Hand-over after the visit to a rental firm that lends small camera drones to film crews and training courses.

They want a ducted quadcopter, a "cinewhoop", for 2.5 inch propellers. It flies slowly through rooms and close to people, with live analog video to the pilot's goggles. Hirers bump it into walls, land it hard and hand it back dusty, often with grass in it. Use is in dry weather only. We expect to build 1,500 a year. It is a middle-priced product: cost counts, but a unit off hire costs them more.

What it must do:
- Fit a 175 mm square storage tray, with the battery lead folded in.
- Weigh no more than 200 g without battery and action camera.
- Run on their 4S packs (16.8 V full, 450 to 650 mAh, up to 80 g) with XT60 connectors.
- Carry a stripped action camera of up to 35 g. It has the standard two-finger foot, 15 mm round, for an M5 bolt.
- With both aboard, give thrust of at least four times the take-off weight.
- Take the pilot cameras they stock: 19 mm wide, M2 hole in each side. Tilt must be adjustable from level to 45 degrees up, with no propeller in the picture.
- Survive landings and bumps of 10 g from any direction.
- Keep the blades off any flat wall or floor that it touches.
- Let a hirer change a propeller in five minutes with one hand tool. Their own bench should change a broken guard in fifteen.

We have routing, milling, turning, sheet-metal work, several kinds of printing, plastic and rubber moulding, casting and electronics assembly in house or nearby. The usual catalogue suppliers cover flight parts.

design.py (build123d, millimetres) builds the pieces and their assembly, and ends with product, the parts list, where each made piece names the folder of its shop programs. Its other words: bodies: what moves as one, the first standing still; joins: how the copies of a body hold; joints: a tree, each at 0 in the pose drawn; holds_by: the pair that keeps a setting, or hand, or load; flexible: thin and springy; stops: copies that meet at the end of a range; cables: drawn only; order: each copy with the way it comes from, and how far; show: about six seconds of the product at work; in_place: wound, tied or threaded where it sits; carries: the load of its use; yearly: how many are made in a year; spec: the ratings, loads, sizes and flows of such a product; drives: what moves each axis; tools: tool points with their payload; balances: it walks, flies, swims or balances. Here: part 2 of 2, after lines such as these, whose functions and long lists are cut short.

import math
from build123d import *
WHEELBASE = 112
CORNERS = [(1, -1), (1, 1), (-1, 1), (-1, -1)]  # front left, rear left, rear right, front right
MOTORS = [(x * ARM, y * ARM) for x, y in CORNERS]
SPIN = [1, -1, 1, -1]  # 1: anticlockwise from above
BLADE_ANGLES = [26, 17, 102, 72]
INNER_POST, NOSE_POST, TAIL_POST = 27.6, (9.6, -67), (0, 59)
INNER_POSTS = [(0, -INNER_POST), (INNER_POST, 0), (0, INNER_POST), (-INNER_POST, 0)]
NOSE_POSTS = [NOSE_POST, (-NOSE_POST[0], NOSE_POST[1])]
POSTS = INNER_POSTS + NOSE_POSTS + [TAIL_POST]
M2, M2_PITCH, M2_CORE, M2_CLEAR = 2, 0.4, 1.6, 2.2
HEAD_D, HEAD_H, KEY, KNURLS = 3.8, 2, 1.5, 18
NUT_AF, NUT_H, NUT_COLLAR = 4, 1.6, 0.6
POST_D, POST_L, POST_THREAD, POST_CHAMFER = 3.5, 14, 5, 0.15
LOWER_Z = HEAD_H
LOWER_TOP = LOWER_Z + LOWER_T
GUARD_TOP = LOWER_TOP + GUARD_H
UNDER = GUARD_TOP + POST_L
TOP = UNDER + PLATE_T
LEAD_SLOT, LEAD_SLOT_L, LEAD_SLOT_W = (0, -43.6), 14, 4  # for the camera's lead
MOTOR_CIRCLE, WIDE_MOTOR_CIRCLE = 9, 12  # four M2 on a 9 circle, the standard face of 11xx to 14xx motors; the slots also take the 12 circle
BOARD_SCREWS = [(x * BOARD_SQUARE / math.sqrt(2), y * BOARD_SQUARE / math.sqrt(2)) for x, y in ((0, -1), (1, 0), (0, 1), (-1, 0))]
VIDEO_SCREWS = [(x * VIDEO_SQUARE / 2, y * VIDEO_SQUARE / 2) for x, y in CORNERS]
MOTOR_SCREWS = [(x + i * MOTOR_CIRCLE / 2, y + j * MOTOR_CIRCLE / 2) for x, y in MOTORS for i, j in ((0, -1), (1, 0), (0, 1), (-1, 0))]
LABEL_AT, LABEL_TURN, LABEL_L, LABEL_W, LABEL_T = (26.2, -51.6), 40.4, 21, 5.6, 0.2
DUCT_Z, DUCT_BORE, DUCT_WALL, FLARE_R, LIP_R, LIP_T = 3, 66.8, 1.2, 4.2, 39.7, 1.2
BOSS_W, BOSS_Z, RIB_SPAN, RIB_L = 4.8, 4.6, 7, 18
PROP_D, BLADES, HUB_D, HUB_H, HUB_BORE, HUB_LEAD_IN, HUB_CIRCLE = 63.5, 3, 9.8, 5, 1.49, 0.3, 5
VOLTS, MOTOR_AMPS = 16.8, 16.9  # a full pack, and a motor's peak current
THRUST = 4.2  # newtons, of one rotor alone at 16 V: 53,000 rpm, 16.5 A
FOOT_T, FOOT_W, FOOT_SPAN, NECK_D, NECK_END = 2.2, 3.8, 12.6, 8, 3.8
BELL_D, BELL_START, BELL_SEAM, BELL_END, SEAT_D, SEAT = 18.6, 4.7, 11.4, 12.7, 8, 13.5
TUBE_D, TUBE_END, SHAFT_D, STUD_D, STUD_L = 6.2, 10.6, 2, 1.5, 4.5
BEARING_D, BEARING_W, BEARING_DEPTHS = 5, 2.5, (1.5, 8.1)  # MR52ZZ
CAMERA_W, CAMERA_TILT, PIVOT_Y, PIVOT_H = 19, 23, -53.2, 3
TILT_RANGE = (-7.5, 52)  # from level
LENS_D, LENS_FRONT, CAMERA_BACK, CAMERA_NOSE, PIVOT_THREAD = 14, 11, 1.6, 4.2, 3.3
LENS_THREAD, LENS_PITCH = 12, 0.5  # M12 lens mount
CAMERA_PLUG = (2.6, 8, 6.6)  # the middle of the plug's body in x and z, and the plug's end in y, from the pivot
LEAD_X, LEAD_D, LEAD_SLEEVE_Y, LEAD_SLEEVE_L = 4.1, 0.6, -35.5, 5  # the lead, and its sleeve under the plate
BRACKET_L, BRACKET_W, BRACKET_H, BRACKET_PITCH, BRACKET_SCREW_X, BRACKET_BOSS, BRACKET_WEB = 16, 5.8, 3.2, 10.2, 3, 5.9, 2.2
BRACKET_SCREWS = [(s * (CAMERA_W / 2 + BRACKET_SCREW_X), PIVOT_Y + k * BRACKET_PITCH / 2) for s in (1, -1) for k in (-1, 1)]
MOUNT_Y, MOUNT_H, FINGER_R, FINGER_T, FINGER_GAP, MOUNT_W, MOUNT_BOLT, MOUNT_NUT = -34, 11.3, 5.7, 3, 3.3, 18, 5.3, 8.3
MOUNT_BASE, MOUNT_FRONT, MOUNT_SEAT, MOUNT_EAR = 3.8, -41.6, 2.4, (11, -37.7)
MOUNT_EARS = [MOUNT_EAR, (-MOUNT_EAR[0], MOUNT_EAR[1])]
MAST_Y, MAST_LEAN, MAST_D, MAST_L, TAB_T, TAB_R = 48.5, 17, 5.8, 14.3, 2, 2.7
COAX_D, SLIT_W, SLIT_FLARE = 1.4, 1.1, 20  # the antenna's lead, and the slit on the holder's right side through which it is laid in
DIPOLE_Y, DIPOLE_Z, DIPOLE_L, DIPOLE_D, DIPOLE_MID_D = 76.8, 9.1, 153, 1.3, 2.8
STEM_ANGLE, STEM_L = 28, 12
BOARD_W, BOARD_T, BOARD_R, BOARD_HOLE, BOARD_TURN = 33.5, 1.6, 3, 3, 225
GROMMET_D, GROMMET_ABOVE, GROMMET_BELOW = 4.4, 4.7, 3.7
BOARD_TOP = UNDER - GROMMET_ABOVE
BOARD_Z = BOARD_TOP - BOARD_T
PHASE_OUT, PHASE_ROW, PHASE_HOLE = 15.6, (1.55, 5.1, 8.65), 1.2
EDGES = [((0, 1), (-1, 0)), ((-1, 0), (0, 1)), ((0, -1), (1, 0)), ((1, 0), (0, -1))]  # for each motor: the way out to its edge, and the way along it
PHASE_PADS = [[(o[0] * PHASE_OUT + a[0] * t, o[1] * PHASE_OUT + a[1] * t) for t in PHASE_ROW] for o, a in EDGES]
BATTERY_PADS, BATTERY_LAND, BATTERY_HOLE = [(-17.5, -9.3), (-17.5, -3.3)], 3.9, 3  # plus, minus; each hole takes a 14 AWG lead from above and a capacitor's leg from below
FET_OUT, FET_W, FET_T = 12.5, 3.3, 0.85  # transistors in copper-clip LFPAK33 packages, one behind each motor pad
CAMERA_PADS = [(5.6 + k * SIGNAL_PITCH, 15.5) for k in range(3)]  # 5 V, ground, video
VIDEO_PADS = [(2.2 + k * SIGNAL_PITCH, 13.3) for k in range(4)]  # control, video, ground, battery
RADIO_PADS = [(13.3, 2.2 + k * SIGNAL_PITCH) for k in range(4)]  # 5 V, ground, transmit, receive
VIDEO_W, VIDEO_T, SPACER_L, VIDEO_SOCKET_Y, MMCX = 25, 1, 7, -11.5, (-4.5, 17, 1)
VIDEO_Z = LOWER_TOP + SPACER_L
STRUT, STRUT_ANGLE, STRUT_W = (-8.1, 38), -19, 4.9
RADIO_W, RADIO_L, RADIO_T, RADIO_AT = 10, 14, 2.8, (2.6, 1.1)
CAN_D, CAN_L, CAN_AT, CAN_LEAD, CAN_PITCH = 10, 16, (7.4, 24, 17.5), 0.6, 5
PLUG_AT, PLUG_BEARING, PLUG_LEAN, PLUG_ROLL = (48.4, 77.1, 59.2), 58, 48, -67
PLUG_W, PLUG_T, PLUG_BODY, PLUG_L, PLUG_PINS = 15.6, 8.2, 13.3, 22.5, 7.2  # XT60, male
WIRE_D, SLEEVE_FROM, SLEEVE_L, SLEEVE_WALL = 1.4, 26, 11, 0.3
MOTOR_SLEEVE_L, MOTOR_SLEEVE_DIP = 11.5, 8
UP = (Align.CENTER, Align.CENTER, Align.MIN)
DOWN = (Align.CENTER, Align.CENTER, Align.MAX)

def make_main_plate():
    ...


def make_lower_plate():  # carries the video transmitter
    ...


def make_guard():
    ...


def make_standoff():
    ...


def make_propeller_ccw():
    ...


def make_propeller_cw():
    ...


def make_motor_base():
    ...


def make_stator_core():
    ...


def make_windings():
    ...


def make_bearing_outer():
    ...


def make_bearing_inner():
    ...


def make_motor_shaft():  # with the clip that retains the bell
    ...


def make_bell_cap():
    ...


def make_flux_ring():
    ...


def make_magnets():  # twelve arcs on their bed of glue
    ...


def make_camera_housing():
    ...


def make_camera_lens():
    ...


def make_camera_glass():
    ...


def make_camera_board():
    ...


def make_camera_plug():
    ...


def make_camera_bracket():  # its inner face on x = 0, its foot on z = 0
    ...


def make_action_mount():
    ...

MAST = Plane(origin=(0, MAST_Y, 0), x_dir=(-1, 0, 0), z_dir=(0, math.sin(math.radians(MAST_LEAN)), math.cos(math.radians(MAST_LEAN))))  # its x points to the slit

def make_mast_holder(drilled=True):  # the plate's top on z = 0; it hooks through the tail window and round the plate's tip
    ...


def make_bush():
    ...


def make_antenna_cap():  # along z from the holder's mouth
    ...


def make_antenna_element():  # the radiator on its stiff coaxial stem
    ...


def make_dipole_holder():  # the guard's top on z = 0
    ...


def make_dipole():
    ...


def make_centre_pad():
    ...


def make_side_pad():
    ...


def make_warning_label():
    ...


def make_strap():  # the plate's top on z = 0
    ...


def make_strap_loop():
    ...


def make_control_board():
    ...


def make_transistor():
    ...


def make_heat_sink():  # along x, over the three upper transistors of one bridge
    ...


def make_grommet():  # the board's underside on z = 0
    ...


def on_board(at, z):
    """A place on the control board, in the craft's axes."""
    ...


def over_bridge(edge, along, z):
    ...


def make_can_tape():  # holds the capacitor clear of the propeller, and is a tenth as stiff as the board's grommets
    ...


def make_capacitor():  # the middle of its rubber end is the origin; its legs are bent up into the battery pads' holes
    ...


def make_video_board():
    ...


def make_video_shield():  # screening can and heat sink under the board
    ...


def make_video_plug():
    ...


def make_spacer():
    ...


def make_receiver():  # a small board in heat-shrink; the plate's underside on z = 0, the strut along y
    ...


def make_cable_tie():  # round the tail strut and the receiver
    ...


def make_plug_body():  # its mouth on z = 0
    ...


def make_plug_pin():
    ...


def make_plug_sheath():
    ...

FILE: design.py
def make_sleeve(wire, length):  # shrunk on three wires; along x, under z = 0
    with BuildPart() as sleeve:
        with BuildSketch(Plane.YZ):
            with Locations((0, -wire / 2 - SLEEVE_WALL)):
                SlotCenterToCenter(2 * wire, wire + 2 * SLEEVE_WALL)
                SlotCenterToCenter(2 * wire, wire, mode=Mode.SUBTRACT)
        extrude(amount=length)
    return sleeve.part


def make_screw(length):
    with BuildPart() as screw:
        Cylinder(HEAD_D / 2, HEAD_H, align=UP)
        Cylinder(M2 / 2, length, align=DOWN)
        chamfer(screw.edges().group_by(Axis.Z)[0] + screw.edges().group_by(Axis.Z)[-1], 0.2)
        with BuildSketch(Plane.XY.offset(HEAD_H)):
            RegularPolygon(KEY / 2, 6, major_radius=False)
        extrude(amount=-1.1, mode=Mode.SUBTRACT)
        with BuildSketch():  # straight knurl
            with PolarLocations(HEAD_D / 2 + 0.08, KNURLS, 180 / KNURLS):
                Rectangle(0.25, 0.25, rotation=45)
        extrude(amount=HEAD_H - 0.6, mode=Mode.SUBTRACT)
    return screw.part


def make_nut():
    with BuildPart() as nut:
        with BuildSketch():
            RegularPolygon(NUT_AF / 2, 6, major_radius=False)
        extrude(amount=NUT_H)
        Hole(M2 / 2)
    return nut.part


def make_lock_nut():
    with BuildPart() as nut:
        add(make_nut())
        with Locations((0, 0, NUT_H)):
            Cone(1.9, 1.6, NUT_COLLAR, align=UP)
        Hole(M2 / 2)
    return nut.part


OVER = Rot(180, 0, 0)
STATORS = [Location((x, y, UNDER)) for x, y in MOTORS]
ROTORS = [at * Rot(0, 0, angle) for at, angle in zip(STATORS, BLADE_ANGLES)]
ARM_ANGLES = [math.degrees(math.atan2(y, x)) for x, y in CORNERS]
MOTOR_SLEEVE = Pos(SLEEVE_FROM + SLEEVE_L + 1, 0, UNDER) * Rot(0, MOTOR_SLEEVE_DIP, 0)
CAMERA = Location((0, PIVOT_Y, TOP + PIVOT_H), (-CAMERA_TILT, 0, 0))
ANTENNA = Pos(0, 0, TOP) * MAST.offset(MAST_L).location
RADIO = Location((*STRUT, UNDER), (0, 0, STRUT_ANGLE))
PLUG = Pos(PLUG_AT) * Rot(0, 0, PLUG_BEARING) * Rot(0, PLUG_LEAN, 0) * Rot(0, 0, PLUG_ROLL)

if __name__ == "__main__":
    screws = {length: make_screw(length) for length in (5, 6, 7, 8, 10, 12, 16)}
    nut, standoff, bracket, side_pad, grommet, spacer, sleeve, pin = (make_lock_nut(), make_standoff(), make_camera_bracket(), make_side_pad(),
                                                                      make_grommet(), make_spacer(), make_sleeve(WIRE_D, SLEEVE_L), make_plug_pin())
    base, core, windings, outer, inner = make_motor_base(), make_stator_core(), make_windings(), make_bearing_outer(), make_bearing_inner()
    shaft, cap, ring, magnets = make_motor_shaft(), make_bell_cap(), make_flux_ring(), make_magnets()
    motor_sleeve, label = make_sleeve(WIRE_D, MOTOR_SLEEVE_L), make_warning_label()
    ccw, cw, plain_nut, transistor, sink = make_propeller_ccw(), make_propeller_cw(), make_nut(), make_transistor(), make_heat_sink()
    assembly = Compound(children=[
        Location((0, 0, UNDER)) * make_main_plate(),  # Main plate-1
        Location((0, 0, LOWER_Z)) * make_lower_plate(),  # Lower plate-1
        Location((0, 0, 0)) * make_guard(),  # Guard-1
        *[Location((x, y, GUARD_TOP)) * standoff for x, y in POSTS],  # Standoff
        *[at * base for at in STATORS],  # Motor base
        *[at * core for at in STATORS],  # Stator core
        *[at * windings for at in STATORS],  # Windings
        *[at * Pos(0, 0, -depth) * outer for at in STATORS for depth in BEARING_DEPTHS],  # Bearing outer ring
        *[at * Pos(0, 0, -depth) * inner for at in ROTORS for depth in BEARING_DEPTHS],  # Bearing inner ring
        *[at * shaft for at in ROTORS],  # Motor shaft
        *[at * cap for at in ROTORS],  # Bell cap
        *[at * ring for at in ROTORS],  # Flux ring
        *[at * magnets for at in ROTORS],  # Magnets
        *[at * Pos(0, 0, -SEAT - HUB_H) * ccw for at in ROTORS[0::2]],  # Propeller CCW
        *[at * Pos(0, 0, -SEAT - HUB_H) * cw for at in ROTORS[1::2]],  # Propeller CW
        *[at * Pos(s * HUB_CIRCLE / 2, 0, -SEAT - HUB_H) * OVER * screws[7] for at in ROTORS for s in (1, -1)],  # Propeller screw
        *[Location((x, y, TOP)) * screws[5] for x, y in MOTOR_SCREWS],  # Motor screw
        *[Location((0, 0, UNDER), (0, 0, angle)) * Pos(SLEEVE_FROM, 0, 0) * sleeve for angle in ARM_ANGLES],  # Wire sleeve
        *[Rot(0, 0, angle) * MOTOR_SLEEVE * motor_sleeve for angle in ARM_ANGLES],  # Motor sleeve
        Location((LEAD_X, LEAD_SLEEVE_Y, UNDER), (0, 0, 90)) * make_sleeve(LEAD_D, LEAD_SLEEVE_L),  # Lead sleeve-1
        CAMERA * make_camera_housing(),  # Camera housing-1
        CAMERA * make_camera_lens(),  # Camera lens-1
        CAMERA * make_camera_glass(),  # Camera glass-1
        CAMERA * make_camera_board(),  # Camera board-1
        CAMERA * make_camera_plug(),  # Camera plug-1
        *[Location((s * CAMERA_W / 2, PIVOT_Y, TOP), (0, 0, 90 - 90 * s)) * bracket for s in (1, -1)],  # Camera bracket
        *[Location((s * (CAMERA_W / 2 + BRACKET_WEB), PIVOT_Y, TOP + PIVOT_H), (0, 90 * s, 0)) * screws[5] for s in (1, -1)],  # Pivot screw
        *[Location((x, y, TOP + BRACKET_H)) * screws[10] for x, y in BRACKET_SCREWS],  # Bracket screw
        Location((0, 0, TOP)) * make_action_mount(),  # Action mount-1
        *[Location((x, y, TOP + MOUNT_BASE)) * screws[10] for x, y in MOUNT_EARS],  # Bracket screw
        Location((*INNER_POSTS[0], TOP + MOUNT_SEAT)) * screws[8],  # Holder screw
        Location((*TAIL_POST, TOP + TAB_T)) * screws[8],  # Holder screw
        *[Location((x, y, UNDER)) * OVER * nut for x, y in BRACKET_SCREWS + MOUNT_EARS],  # Lock nut
        *[Location((x, y, TOP)) * screws[6] for x, y in INNER_POSTS[1:] + NOSE_POSTS],  # Standoff screw
        *[Location((x, y, LOWER_Z)) * OVER * screws[12] for x, y in INNER_POSTS],  # Guard screw
        *[Location((x, y, BOSS_Z)) * OVER * screws[10] for x, y in NOSE_POSTS],  # Nose screw
        Location((*TAIL_POST, DUCT_Z)) * OVER * screws[12],  # Guard screw
        Location((0, 0, TOP)) * make_centre_pad(),  # Centre pad-1
        *[Location((0, 0, TOP), (0, 0, angle)) * side_pad for angle in (0, 180)],  # Side pad
        *[Location((s * LABEL_AT[0], LABEL_AT[1], TOP), (0, 0, s * LABEL_TURN)) * label for s in (1, -1)],  # Warning label
        Location((0, 0, TOP)) * make_strap(),  # Strap-1
        Location((0, 0, TOP)) * make_strap_loop(),  # Strap loop-1
        Location((0, 0, BOARD_Z), (0, 0, BOARD_TURN)) * make_control_board(),  # Control board-1
        *[Location((x, y, BOARD_Z)) * grommet for x, y in BOARD_SCREWS],  # Grommet
        *[Location((x, y, TOP)) * screws[16] for x, y in BOARD_SCREWS],  # Board screw
        *[Location((x, y, BOARD_Z - GROMMET_BELOW)) * OVER * nut for x, y in BOARD_SCREWS],  # Lock nut
        *[over_bridge(edge, along, BOARD_TOP) * transistor for edge in EDGES for along in PHASE_ROW],  # Transistor
        *[over_bridge(edge, PHASE_ROW[1], BOARD_TOP + FET_T) * sink for edge in EDGES],  # Heat sink
        Location(CAN_AT) * make_capacitor(),  # Capacitor-1
        Location(CAN_AT) * make_can_tape(),  # Capacitor tape-1
        Location((0, 0, VIDEO_Z)) * make_video_board(),  # Video transmitter-1
        Location((0, 0, VIDEO_Z)) * make_video_shield(),  # Transmitter shield-1
        Location((0, 0, VIDEO_Z)) * make_video_plug(),  # Transmitter plug-1
        *[Location((x, y, LOWER_TOP)) * spacer for x, y in VIDEO_SCREWS],  # Spacer
        *[Location((x, y, LOWER_Z)) * OVER * screws[12] for x, y in VIDEO_SCREWS],  # Transmitter screw
        *[Location((x, y, VIDEO_Z + VIDEO_T)) * plain_nut for x, y in VIDEO_SCREWS],  # Transmitter nut
        RADIO * make_receiver(),  # Receiver-1
        RADIO * make_cable_tie(),  # Cable tie-1
        Location((0, 0, TOP)) * make_mast_holder(),  # Mast holder-1
        Location((*TAIL_POST, TOP)) * make_bush(),  # Bush-1
        ANTENNA * make_antenna_cap(),  # Antenna cap-1
        ANTENNA * make_antenna_element(),  # Antenna element-1
        Location((0, 0, GUARD_TOP)) * make_dipole_holder(),  # Dipole holder-1
        Location((0, DIPOLE_Y, DIPOLE_Z)) * make_dipole(),  # Dipole-1
        PLUG * make_plug_body(),  # Battery plug-1
        PLUG * make_plug_sheath(),  # Plug sheath-1
        *[PLUG * Pos(s * PLUG_PINS / 2, 0, 0) * pin for s in (-1, 1)],  # Plug pin
    ])


RED, YELLOW, WHITE, BLACK = "#d8202a plastic", "#d8c020 plastic", "white plastic", "black plastic"


def copies(name, *numbers):
    return [f"{name}-{n}" for n in numbers]


def upto(name, count):
    return copies(name, *range(1, count + 1))


def stator(n):
    return [f"Motor base-{n}", f"Stator core-{n}", f"Windings-{n}", f"Motor sleeve-{n}", *copies("Bearing outer ring", 2 * n - 1, 2 * n)]


def rotor(n):
    return [f"Bell cap-{n}", f"Flux ring-{n}", f"Magnets-{n}", f"Motor shaft-{n}", *copies("Bearing inner ring", 2 * n - 1, 2 * n)]


def cable(d, finish, *points):
    """points: (place, direction), or (place, direction, body) where that is not the frame."""
    return {"d": d, "finish": finish, "through": [[p[2] if len(p) > 2 else "frame", list(Vector(p[0])), list(Vector(p[1]).normalized())] for p in points]}


def seen(place, at, way):
    """A point and a direction of a placed piece, in the craft's axes."""
    return (place * Pos(at)).position, (place * Pos(way)).position - place.position


def motor_wires(n):
    arm = Rot(0, 0, ARM_ANGLES[n])
    pads = sorted(((arm.inverse() * Pos(on_board(pad, BOARD_TOP))).position for pad in PHASE_PADS[n]), key=lambda p: p.Y)
    run = UNDER - WIRE_D / 2 - SLEEVE_WALL
    return [cable(WIRE_D, BLACK, seen(arm, (WHEELBASE / 2 - 4.8, 0.95 * y, UNDER - 3.6), (-1, 0, 0.9)), *(seen(arm * MOTOR_SLEEVE, (x, y, run - UNDER), (-1, 0, 0)) for x in (MOTOR_SLEEVE_L, 0)),
                  seen(arm, (SLEEVE_FROM + SLEEVE_L, y, run), (-1, 0, 0)), seen(arm, (SLEEVE_FROM, y, run), (-1, 0, 0)),
                  seen(arm, pad + Vector(0.3, 0, 0.3), (-0.7, 0.07 * pad.Y, -0.7)))
            for y, pad in zip((-WIRE_D, 0, WIRE_D), pads)]


def battery_leads():
    plus, minus = (on_board(pad, BOARD_TOP + 1) for pad in BATTERY_PADS)
    ends = [seen(PLUG, (s * PLUG_PINS / 2, 0, -depth), (0, 0, 1)) for s in (-1, 1) for depth in (PLUG_L + 1, PLUG_BODY + 3.8)]
    return [cable(3.2, RED, (plus, (0.75, 0.6, 0.15)), ((14.7, 25.8, TOP - 2.5), (0.45, 0.6, 0.65)), ((22.5, 38.5, TOP + 5), (0.5, 0.8, 0.33)), *ends[:2]),
            cable(3.2, BLACK, (minus, (0.65, 0.75, 0)), ((20, 28.5, TOP - 1.6), (0.5, 0.5, 0.7)), ((27, 39.5, TOP + 3.5), (0.55, 0.8, 0.2)), *ends[2:])]


def camera_wires():
    """The bight under the plate pays out what the tilt needs."""
    run = UNDER - LEAD_D / 2 - SLEEVE_WALL
    return [cable(LEAD_D, finish, (*seen(CAMERA, (x, *CAMERA_PLUG[1:]), (0, 1, 0)), "camera"), ((x, -41.7, TOP + 2.6), (0, -0.3, -1)),
                  ((x, LEAD_SLOT[1], TOP - 2), (0, -0.3, -1)), ((x, -44.4, UNDER - 3), (0, 0, -1)), ((x, -41.8, UNDER - 5.6), (0, 1, 0)), ((x, -39, UNDER - 3.2), (0, 0.35, 1)),
                  ((x, LEAD_SLEEVE_Y - 0.5, run), (0, 1, 0)), ((x, LEAD_SLEEVE_Y + LEAD_SLEEVE_L, run), (0, 1, 0)),
                  ((x + 2, -22.5, BOARD_Z - 0.6), (0.2, 1, -0.8)), (on_board(pad, BOARD_Z - 0.3), (0, 1, 0.5)))
            for x, finish, pad in zip((LEAD_X + LEAD_D, LEAD_X, LEAD_X - LEAD_D), (RED, BLACK, YELLOW), CAMERA_PADS)]


def video_wires():
    """A service loop lies on the transmitter, so that the lead is plugged in while the lower plate hangs 30 below its seat."""
    z = VIDEO_Z + VIDEO_T + 1.5
    return [cable(LEAD_D, finish, ((x, VIDEO_SOCKET_Y, z), (0, -1, 0)), (((x - r) / 2, VIDEO_SOCKET_Y + 3.2 - r, z), (-1, 0, 0)), ((-r, VIDEO_SOCKET_Y, z), (0, 1, 0)),
                  ((-r, 0, z), (0, 1, 0)), ((0.7, r, z), (1, 0, 0)), ((r + 1.4, 0, z + 0.4), (0, -1, 0.2)), (on_board(pad, BOARD_Z - 0.3), (-0.1, -1, 0.6)))
            for x, r, finish, pad in zip((2.4, 1.2, 0, -1.2), (7.1, 6.4, 5.7, 5), (WHITE, YELLOW, BLACK, RED), VIDEO_PADS)]


def radio_wires():
    """They pass round the rear grommet and rise beside the rear standoff, which leaves the USB socket free for its plug."""
    y, z = BOARD_SCREWS[2][1], BOARD_Z - 4.6
    return [cable(LEAD_D, finish, (on_board(pad, BOARD_Z - 0.2), (0, 0.6, -0.8)), ((k - 5, -3, z + 0.4), (0.35, 1, 0)), ((3.2, y, z + up), (0, 1, 0)),
                  ((0.3, y + 5.4, z + 0.8 + up), (-0.8, 0.5, 0.35)), ((-3.4, INNER_POST, z + 6 + up), (-0.5, 0.6, 0.6)),
                  seen(RADIO, (k - 0.5, RADIO_AT[1] - RADIO_L / 2, -RADIO_T / 2), (-0.3, 1, 0.3)))
            for k, up, finish, pad in zip(range(4), (0, 0.7, 1.4, 2.1), (RED, BLACK, YELLOW, WHITE), RADIO_PADS)]


def video_coax():
    """One upright turn between the rear ducts pays out 26 when the lower plate is let down."""
    (x, y, z), radius, pitch = MMCX, 3 * COAX_D, COAX_D + 0.3
    z += VIDEO_Z + VIDEO_T
    turn = [((-pitch * t / math.tau, MAST_Y - 7.6 + radius * math.cos(t), z + radius * (1 - math.sin(t))), (-pitch / math.tau / radius, -math.sin(t), -math.cos(t)))
            for t in (k * math.tau / 4 for k in range(6))]
    return cable(COAX_D, BLACK, seen(ANTENNA, (0, 0, -MAST_L), (0, 0, -1)), seen(ANTENNA, (0, 0, -MAST_L - 6), (0, 0, -1)), *turn,
                 ((x + 1, INNER_POST, z), (-0.12, -1, 0)), ((x, y, z), (0, -1, 0)))


def radio_coax():
    """Three turns round the tail standoff take up its spare length."""
    radius, pitch, start = 2.9, 1.3, UNDER - TAB_T - 1
    turns = [((TAIL_POST[0] - radius * math.cos(t), TAIL_POST[1] + radius * math.sin(t), start - pitch * t / math.tau), (math.sin(t), math.cos(t), -pitch / math.tau / radius))
             for t in (k * math.tau / 6 for k in range(19))]
    lean = math.radians(STEM_ANGLE)
    stem = ((0, DIPOLE_Y - STEM_L * math.cos(lean), DIPOLE_Z + STEM_L * math.sin(lean)), (0, math.cos(lean), -math.sin(lean)))
    return cable(0.8, BLACK, seen(RADIO, (0, RADIO_AT[1] + RADIO_L / 2, -RADIO_T / 2), (0, 1, -0.2)), *turns, stem)


ROTOR_NAMES = ["front left rotor", "rear left rotor", "rear right rotor", "front right rotor"]
PROPELLERS = ["Propeller CCW-1", "Propeller CW-1", "Propeller CCW-2", "Propeller CW-2"]
CAMERA_PARTS = ["Camera housing-1", "Camera lens-1", "Camera glass-1", "Camera board-1", "Camera plug-1"]
VIDEO_PARTS = ["Video transmitter-1", "Transmitter shield-1", "Transmitter plug-1"]
MOTOR_UNIT = "brushless outrunner motor 1405, 4800 KV, 16.8 V 17 A, shaft 1.5"
PROPELLER = "three-blade ducted propeller 63.5 x 39, T-mount for a 1.5 shaft, polycarbonate"
CAMERA_UNIT = "FPV micro camera 19 x 19, lens 2.1, composite video, 5 V 1 W"
VIDEO_UNIT = "analog video transmitter module 5.8 GHz 1.3 W, 7 to 26 V, holes 20 x 20, MMCX"
ANTENNA_UNIT, STRAP_UNIT = "video antenna 5.8 GHz RHCP with MMCX lead", "hook-and-loop battery strap 15 x 220 with wire loop"
PLUG_UNIT = "XT60 male plug with sheath, 16.8 V 60 A"
LOCKED = "with thread-lock patch"  # a dry adhesive, DIN 267-27, kept off polycarbonate and ABS, which it cracks
NYLON = "with nylon patch"  # for screws in those two: polyamide fused on the last 2 of the thread, after DIN 267-28, which locks by friction alone
FROM_ABOVE, FROM_BELOW = [0, 0, 1], [0, 0, -1]


def tapped(male, start, end):
    return {"male": male, "d": M2, "pitch": M2_PITCH, "from": list(start), "to": list(end)}


def lens_mount(male):
    return {"male": male, "d": LENS_THREAD, "pitch": LENS_PITCH, "from": [0, -CAMERA_NOSE, 0], "to": [0, 0, 0]}


def put(names, way, travel=30):
    return {"put": names, "from": way, "travel": travel}


product = {
    "name": "2.5 inch FPV cinewhoop",
    "yearly": 1500,
    "pieces": {
        "Main plate": {"folder": "main_plate", "material": "aluminium 7075-T6", "finish": "#2e2e30 anodised aluminium"},
        "Lower plate": {"folder": "lower_plate", "material": "aluminium 7075-T6", "finish": "#2e2e30 anodised aluminium"},
        "Guard": {"folder": "guard", "material": "PC", "finish": "#1686f0 clear plastic"},
        "Standoff": {"folder": "standoff", "material": "aluminium 6061-T6", "finish": "#6f7a82 anodised aluminium", "threads": [tapped(False, (0, 0, 0), (0, 0, POST_THREAD)), tapped(False, (0, 0, POST_L), (0, 0, POST_L - POST_THREAD))]},
        "Camera bracket": {"folder": "camera_bracket", "material": "PETG", "finish": "black plastic"},
        "Action mount": {"folder": "action_mount", "material": "PA12", "finish": "black plastic"},
        # The two antenna holders are moulded, since this shop prints no TPU
        "Mast holder": {"folder": "mast_holder", "material": "TPU", "finish": "black plastic"},
        "Dipole holder": {"folder": "dipole_holder", "material": "TPU", "finish": "black plastic"},
        "Centre pad": {"folder": "centre_pad", "material": "silicone", "finish": "#d4d7da rubber"},
        "Side pad": {"folder": "side_pad", "material": "silicone", "finish": "#d4d7da rubber"},
        "Control board": {"folder": "control_board", "material": "FR4", "finish": "black plastic"},
        "Heat sink": {"folder": "heat_sink", "material": "aluminium 6063-T6", "finish": "black anodised"},
        "Transistor": {"bought": "N-channel MOSFET BUK9M5R2-30E, 30 V 70 A, LFPAK33", "material": "epoxy", "finish": "black plastic", "grams": 0.03},
        # The propellers are a catalogue consumable, bought balanced and in pairs
        "Propeller CCW": {"bought": f"{PROPELLER}, anticlockwise", "material": "PC", "finish": "#8c9094 clear plastic", "grams": 1.3},
        "Propeller CW": {"bought": f"{PROPELLER}, clockwise", "material": "PC", "finish": "#8c9094 clear plastic", "grams": 1.3},
        "Motor base": {"bought": MOTOR_UNIT, "material": "aluminium 7075", "finish": "black anodised", "grams": 0.7,
                       "threads": [tapped(False, (x, y, 0), (x, y, -FOOT_T)) for x, y in ((0, MOTOR_CIRCLE / 2), (0, -MOTOR_CIRCLE / 2), (MOTOR_CIRCLE / 2, 0), (-MOTOR_CIRCLE / 2, 0))]},
        "Stator core": {"bought": MOTOR_UNIT, "material": "silicon steel", "finish": "#3f6b35 paint", "grams": 2.2},
        "Windings": {"bought": MOTOR_UNIT, "material": "copper", "finish": "copper", "grams": 1.4},
        "Bearing outer ring": {"bought": MOTOR_UNIT, "material": "bearing steel", "finish": "steel", "grams": 0.13},
        "Bearing inner ring": {"bought": MOTOR_UNIT, "material": "bearing steel", "finish": "steel", "grams": 0.07},
        "Motor shaft": {"bought": MOTOR_UNIT, "material": "steel", "finish": "steel", "grams": 0.4},
        "Bell cap": {"bought": MOTOR_UNIT, "material": "aluminium 7075", "finish": "#2b3036 paint", "grams": 0.8,
                     "threads": [tapped(False, (s * HUB_CIRCLE / 2, 0, -SEAT), (s * HUB_CIRCLE / 2, 0, -TUBE_END - 0.4)) for s in (1, -1)]},
        "Flux ring": {"bought": MOTOR_UNIT, "material": "steel", "finish": "#2b3036 paint", "grams": 2.1},
        "Magnets": {"bought": MOTOR_UNIT, "material": "neodymium", "finish": "nickel", "grams": 2.2},
        "Motor sleeve": {"bought": MOTOR_UNIT, "material": "polyolefin", "finish": "black rubber", "grams": 0.05},
        "Camera housing": {"bought": CAMERA_UNIT, "material": "ABS", "finish": "#55595e plastic", "grams": 1.4,
                           "threads": [tapped(False, (s * CAMERA_W / 2, 0, 0), (s * (CAMERA_W / 2 - PIVOT_THREAD), 0, 0)) for s in (1, -1)] + [lens_mount(False)]},
        "Camera lens": {"bought": CAMERA_UNIT, "material": "aluminium", "finish": "black anodised", "grams": 2.8, "threads": [lens_mount(True)]},
        "Camera glass": {"bought": CAMERA_UNIT, "material": "glass", "finish": "#0c1410 plastic", "grams": 0.2},
        "Camera board": {"bought": CAMERA_UNIT, "material": "FR4", "finish": "black plastic", "grams": 1.3},
        "Camera plug": {"bought": CAMERA_UNIT, "material": "PA6", "finish": "#e8e4d4 plastic", "grams": 0.2},
        "Video transmitter": {"bought": VIDEO_UNIT, "material": "FR4", "finish": "#8a6a30 plastic", "grams": 2.2},
        "Transmitter shield": {"bought": VIDEO_UNIT, "material": "aluminium", "finish": "black anodised", "grams": 3},
        "Transmitter plug": {"bought": VIDEO_UNIT, "material": "PA6", "finish": "white plastic", "grams": 0.1},
        "Antenna cap": {"bought": ANTENNA_UNIT, "material": "PC", "finish": "#c8202c plastic", "grams": 1.2},
        "Antenna element": {"bought": ANTENNA_UNIT, "material": "brass", "finish": "brass", "grams": 1},
        "Receiver": {"bought": "ELRS nano radio receiver module in heat-shrink, 5 V 0.3 W", "material": "FR4", "finish": "#24282c plastic", "grams": 0.7},
        "Dipole": {"bought": "T dipole receiver antenna with U.FL lead", "material": "PVC", "finish": "black plastic", "grams": 1.4, "flexible": True},  # its arms are thin wire
        "Capacitor": {"bought": "electrolytic capacitor 470 uF 35 V low ESR, 10 x 16, legs sleeved", "material": "aluminium", "finish": "aluminium", "grams": 1.9},
        "Battery plug": {"bought": PLUG_UNIT, "material": "PA6", "finish": "#48494c plastic", "grams": 1},
        "Plug sheath": {"bought": PLUG_UNIT, "material": "PA6", "finish": "#66686c plastic", "grams": 0.6},
        "Plug pin": {"bought": PLUG_UNIT, "material": "brass", "finish": "gold", "grams": 1},
        "Strap": {"bought": STRAP_UNIT, "material": "fabric", "finish": "#2a2a2c fabric", "grams": 2.6},
        "Strap loop": {"bought": STRAP_UNIT, "material": "steel", "finish": "nickel", "grams": 0.55},
        "Grommet": {"bought": "soft-mount grommet M2 for a 3 mm board hole, 10 long", "material": "silicone", "finish": "#d9622b rubber", "grams": 0.12},
        "Spacer": {"bought": "nylon hexagon spacer M2 x 7, tapped through", "material": "PA6", "finish": "black plastic", "grams": 0.08, "threads": [tapped(False, (0, 0, 0), (0, 0, SPACER_L))]},
        "Bush": {"bought": "round spacer M2 x 2, bore 2.2, outside 3.2, aluminium", "material": "aluminium", "finish": "aluminium", "grams": 0.02},
        "Capacitor tape": {"bought": "double-sided foam tape 3 thick, 4 x 8", "material": "foam", "finish": "black rubber", "grams": 0.03},
        "Lead sleeve": {"bought": "clear heat-shrink sleeve 2.4 x 5 on adhesive tape", "material": "PVC", "finish": "#c4c8cc plastic", "grams": 0.01},
        "Wire sleeve": {"bought": "clear heat-shrink sleeve 4.8 x 11 on adhesive tape", "material": "PVC", "finish": "#c4c8cc plastic", "grams": 0.05},
        "Cable tie": {"bought": "cable tie 2.5 x 100, nylon, 80 N", "material": "PA6", "finish": "black plastic", "grams": 0.1, "flexible": True},
        "Warning label": {"bought": "printed vinyl label 21 x 5.6, laminated, self-adhesive: BLADES CUT / MOTORS OFF FIRST", "material": "PVC", "finish": "#d8c020 plastic", "grams": 0.03},
        "Motor screw": {"bought": f"ISO4762 M2x5 {LOCKED}", "finish": "blackened steel"},
        "Pivot screw": {"bought": f"ISO4762 M2x5 {NYLON}", "finish": "blackened steel"},
        "Propeller screw": {"bought": f"propeller screw M2 x 7, socket cap, {NYLON}", "material": "steel", "finish": "blackened steel", "grams": 0.28, "threads": [tapped(True, (0, 0, 0), (0, 0, -7))]},
        "Standoff screw": {"bought": f"ISO4762 M2x6 {LOCKED}", "material": "steel", "finish": "nickel"},
        "Holder screw": {"bought": f"ISO4762 M2x8 {LOCKED}", "material": "steel", "finish": "nickel"},
        "Bracket screw": {"bought": "ISO4762 M2x10", "material": "steel", "finish": "nickel"},
        "Nose screw": {"bought": f"ISO4762 M2x10 {NYLON}", "material": "steel", "finish": "nickel"},
        "Transmitter screw": {"bought": "nylon screw M2 x 12, socket cap", "material": "PA6", "finish": "black plastic", "grams": 0.07, "threads": [tapped(True, (0, 0, 0), (0, 0, -12))]},
        "Transmitter nut": {"bought": "nylon hexagon nut M2", "material": "PA6", "finish": "black plastic", "grams": 0.02, "threads": [tapped(False, (0, 0, 0), (0, 0, NUT_H))]},
        "Guard screw": {"bought": f"ISO4762 M2x12 {NYLON}", "material": "steel", "finish": "nickel"},

        "Board screw": {"bought": "ISO4762 M2x16", "material": "steel", "finish": "nickel"},
        "Lock nut": {"bought": "ISO10511 M2", "material": "steel", "finish": "nickel"},
    },
    "bodies": {
        "frame": ["Main plate-1"],
        **{name: [*rotor(n + 1), PROPELLERS[n], *copies("Propeller screw", 2 * n + 1, 2 * n + 2)] for n, name in enumerate(ROTOR_NAMES)},
        "camera": CAMERA_PARTS + upto("Pivot screw", 2),
    },
    "joins": [
        *[[name, "Main plate-1", "glue"] for name in ["Centre pad-1", *upto("Side pad", 2), *upto("Warning label", 2), *upto("Wire sleeve", 4), "Lead sleeve-1", "Capacitor tape-1"]],  # stuck on by adhesive tape or backing
        ["Camera glass-1", "Camera lens-1", "glue"],
        ["Strap-1", "Main plate-1", "linked"],  # threaded through two slots
        *[[name, "Control board-1", "solder"] for name in ["Capacitor-1", *upto("Transistor", 12)]],
        *[[f"Heat sink-{n // 3 + 1}", f"Transistor-{n + 1}", "glue"] for n in range(12)],  # thermal adhesive
        ["Capacitor-1", "Capacitor tape-1", "glue"],
        ["Cable tie-1", "Main plate-1", "tie"],
        ["Cable tie-1", "Receiver-1", "tie"],
        *[[name, f"Motor shaft-{n + 1}", "press"] for n, name in enumerate(PROPELLERS)],  # a push fit; the screws carry the torque
        ["Antenna element-1", "Mast holder-1", "press"],  # this and the next two are stretch fits in soft TPU, undone by hand
        ["Dipole holder-1", "Standoff-7", "press"],
        ["Dipole-1", "Dipole holder-1", "press"],
    ],
    "joints": [
        *[{"name": name, "type": "hinge", "on": "frame", "moves": name, "at": [x, y, UNDER], "axis": [0, 0, 1]} for name, (x, y) in zip(ROTOR_NAMES, MOTORS)],
        {"name": "camera tilt", "type": "hinge", "on": "frame", "moves": "camera", "at": [0, PIVOT_Y, TOP + PIVOT_H], "axis": [-1, 0, 0], "range": [TILT_RANGE[0] - CAMERA_TILT, TILT_RANGE[1] - CAMERA_TILT],
         "holds_by": ["Pivot screw-1", "Camera bracket-1"]},
    ],
    # The pivot screws' friction holds the tilt; the plate only ends its range
    "stops": [{"joint": "camera tilt", "at": angle - CAMERA_TILT, "between": [part, "Main plate-1"]} for angle, part in zip(TILT_RANGE, ("Camera board-1", "Camera plug-1"))],
    # Direct drive, 2.0 mN m an ampere. Peak (16.9 A) and speed are those measured on a 1404 of the same KV; the rated 10 A is an estimate.
    #   Hovering with pack and payload takes 0.005 N m at 22,000 rpm, or 365 Hz; the arms' first mode lies at 420 Hz.
    "drives": [{"joint": name, "by": [f"Stator core-{n + 1}", f"Magnets-{n + 1}"], "rated": 0.02, "peak": 0.033, "speed": 270000} for n, name in enumerate(ROTOR_NAMES)],
    "tools": [{"on": "Action mount-1", "at": [0, MOUNT_Y, TOP + MOUNT_H], "payload_kg": 0.035}],
    "carries": [{"on": ["Centre pad-1", *upto("Side pad", 2)], "newtons": 8}],  # an 80 g pack in a 10 g landing
    "balances": True,  # it flies
    # Battery rail, 14.8 V (16.8 full), held to 60 A or less by the controller's setting (a punch-out would peak at 68 A), 56 A for seconds at full throttle (the pack sags to 14 V), 15 A in a hover:
    #   4S pack (sold apart), XT60, two 14 AWG leads, the board's pads and capacitor, two shunts, four bridges.
    #   Each bridge (six 70 A transistors, gate driver, controller) feeds one motor by three 24 AWG wires, 16.9 A at the peak, and senses its back-EMF in place of an encoder.
    #   The video transmitter takes 0.4 A from this rail, with video and control, by four wires.
    # 9 V rail, 0.1 A, from the board's regulator: the four gate drivers.
    # 5 V rail, 1 A, from the board's step-down converter: camera (0.2 A, three wires) and the 4.5 V rail.
    # 4.5 V rail, 0.35 A, through one diode from the 5 V rail or through another from USB: receiver (0.1 A, four wires) and the 3.3 V regulator.
    # 3.3 V rail, 0.25 A of the regulator's 0.5: processor, gyroscope, barometer, memory, display chip and the four controllers.
    "cables": [*battery_leads(), *[wire for n in range(4) for wire in motor_wires(n)], *camera_wires(), *video_wires(), *radio_wires(), video_coax(), radio_coax()],
    "order": [
        {"put": ["Main plate-1"]},
        put(["Centre pad-1", *upto("Side pad", 2), *upto("Warning label", 2)], FROM_ABOVE),
        put(["Capacitor tape-1"], FROM_BELOW),
        *[put(stator(n) + rotor(n), FROM_BELOW) for n in range(1, 5)],
        put(upto("Motor screw", 16), FROM_ABOVE),
        put(["Action mount-1"], FROM_ABOVE),
        put(upto("Camera bracket", 2), FROM_ABOVE),
        put(upto("Bracket screw", 6), FROM_ABOVE),
        put(upto("Lock nut", 6), FROM_BELOW),
        put(CAMERA_PARTS, FROM_ABOVE),
        put(["Pivot screw-1"], [1, 0, 0], 10),
        put(["Pivot screw-2"], [-1, 0, 0], 10),
        put(upto("Board screw", 4), FROM_ABOVE),
        # The antenna's lead is laid in through the holder's slit first, and its plug drops through the tail window; the stem is pushed home once the tail screw is in
        {"put": ["Mast holder-1"], "path": [[0, -12.3, 0], [0, 0, 12]]},
        put(["Bush-1"], FROM_ABOVE, 10),
        put(upto("Standoff", 7), FROM_BELOW),
        put(upto("Standoff screw", 5) + upto("Holder screw", 2), FROM_ABOVE),
        put(["Antenna cap-1", "Antenna element-1"], list(MAST.z_dir)),
        {"put": ["Strap-1", "Strap loop-1"], "in_place": "threaded"},
        put(["Receiver-1"], FROM_BELOW),
        {"put": ["Cable tie-1"], "in_place": "tied"},
        {"group": "controller", "steps": [{"put": ["Control board-1"]}, *[put(upto("Transistor", 12)[k::3], FROM_ABOVE, 10) for k in range(3)],
                                          put(upto("Heat sink", 4), FROM_ABOVE, 10), put(upto("Grommet", 4), FROM_ABOVE, 10), put(["Capacitor-1"], FROM_BELOW, 15)]},
        # The wires are soldered from the board's open lower face; their sleeves ride loose on them and are stuck down once the board is home
        put(["@controller"], FROM_BELOW),
        put(copies("Lock nut", 7, 8, 9, 10), FROM_BELOW),
        put([*upto("Wire sleeve", 4), "Lead sleeve-1"], FROM_BELOW),
        put(["Dipole holder-1"], FROM_BELOW),
        put(PROPELLERS, FROM_BELOW),
        put(upto("Propeller screw", 8), FROM_BELOW),
        put(["Guard-1"], FROM_BELOW),
        put(upto("Nose screw", 2) + ["Guard screw-5"], FROM_BELOW),
        {"group": "video", "steps": [{"put": ["Lower plate-1"]}, put(upto("Transmitter screw", 4), FROM_BELOW), put(upto("Spacer", 4), FROM_ABOVE),
                                     put(VIDEO_PARTS, FROM_ABOVE), put(upto("Transmitter nut", 4), FROM_ABOVE)]},
        # The transmitter's lead and the antenna's are drawn down through the well and plugged in below the guard
        put(["@video"], FROM_BELOW),
        put(upto("Guard screw", 4), FROM_BELOW),
        {"put": ["Dipole-1"], "in_place": "threaded"},  # each wire arm is bent and drawn outward through its eye
        # The plug can't pass the plate's window: it is soldered on last, to leads that are already threaded through
        put(["Battery plug-1", "Plug sheath-1", *upto("Plug pin", 2)], FROM_ABOVE),
    ],
    "show": [
        {"move": {"camera tilt": -20}, "seconds": 0.8},
        {"move": {"camera tilt": 5}, "seconds": 0.8},
        {"move": {name: 720 * spin for name, spin in zip(ROTOR_NAMES, SPIN)}, "seconds": 1.5},
        {"move": {name: 3600 * spin for name, spin in zip(ROTOR_NAMES, SPIN)}, "seconds": 3, "steady": True},
    ],
    "spec": {"grams": 160, "volts": VOLTS, "size": [159, None, None],
             "loads": [{"on": f"Motor base-{n + 1}", "newtons": THRUST, "way": [0, 0, 1], "at": [x, y, UNDER]} for n, (x, y) in enumerate(MOTORS)]},
}
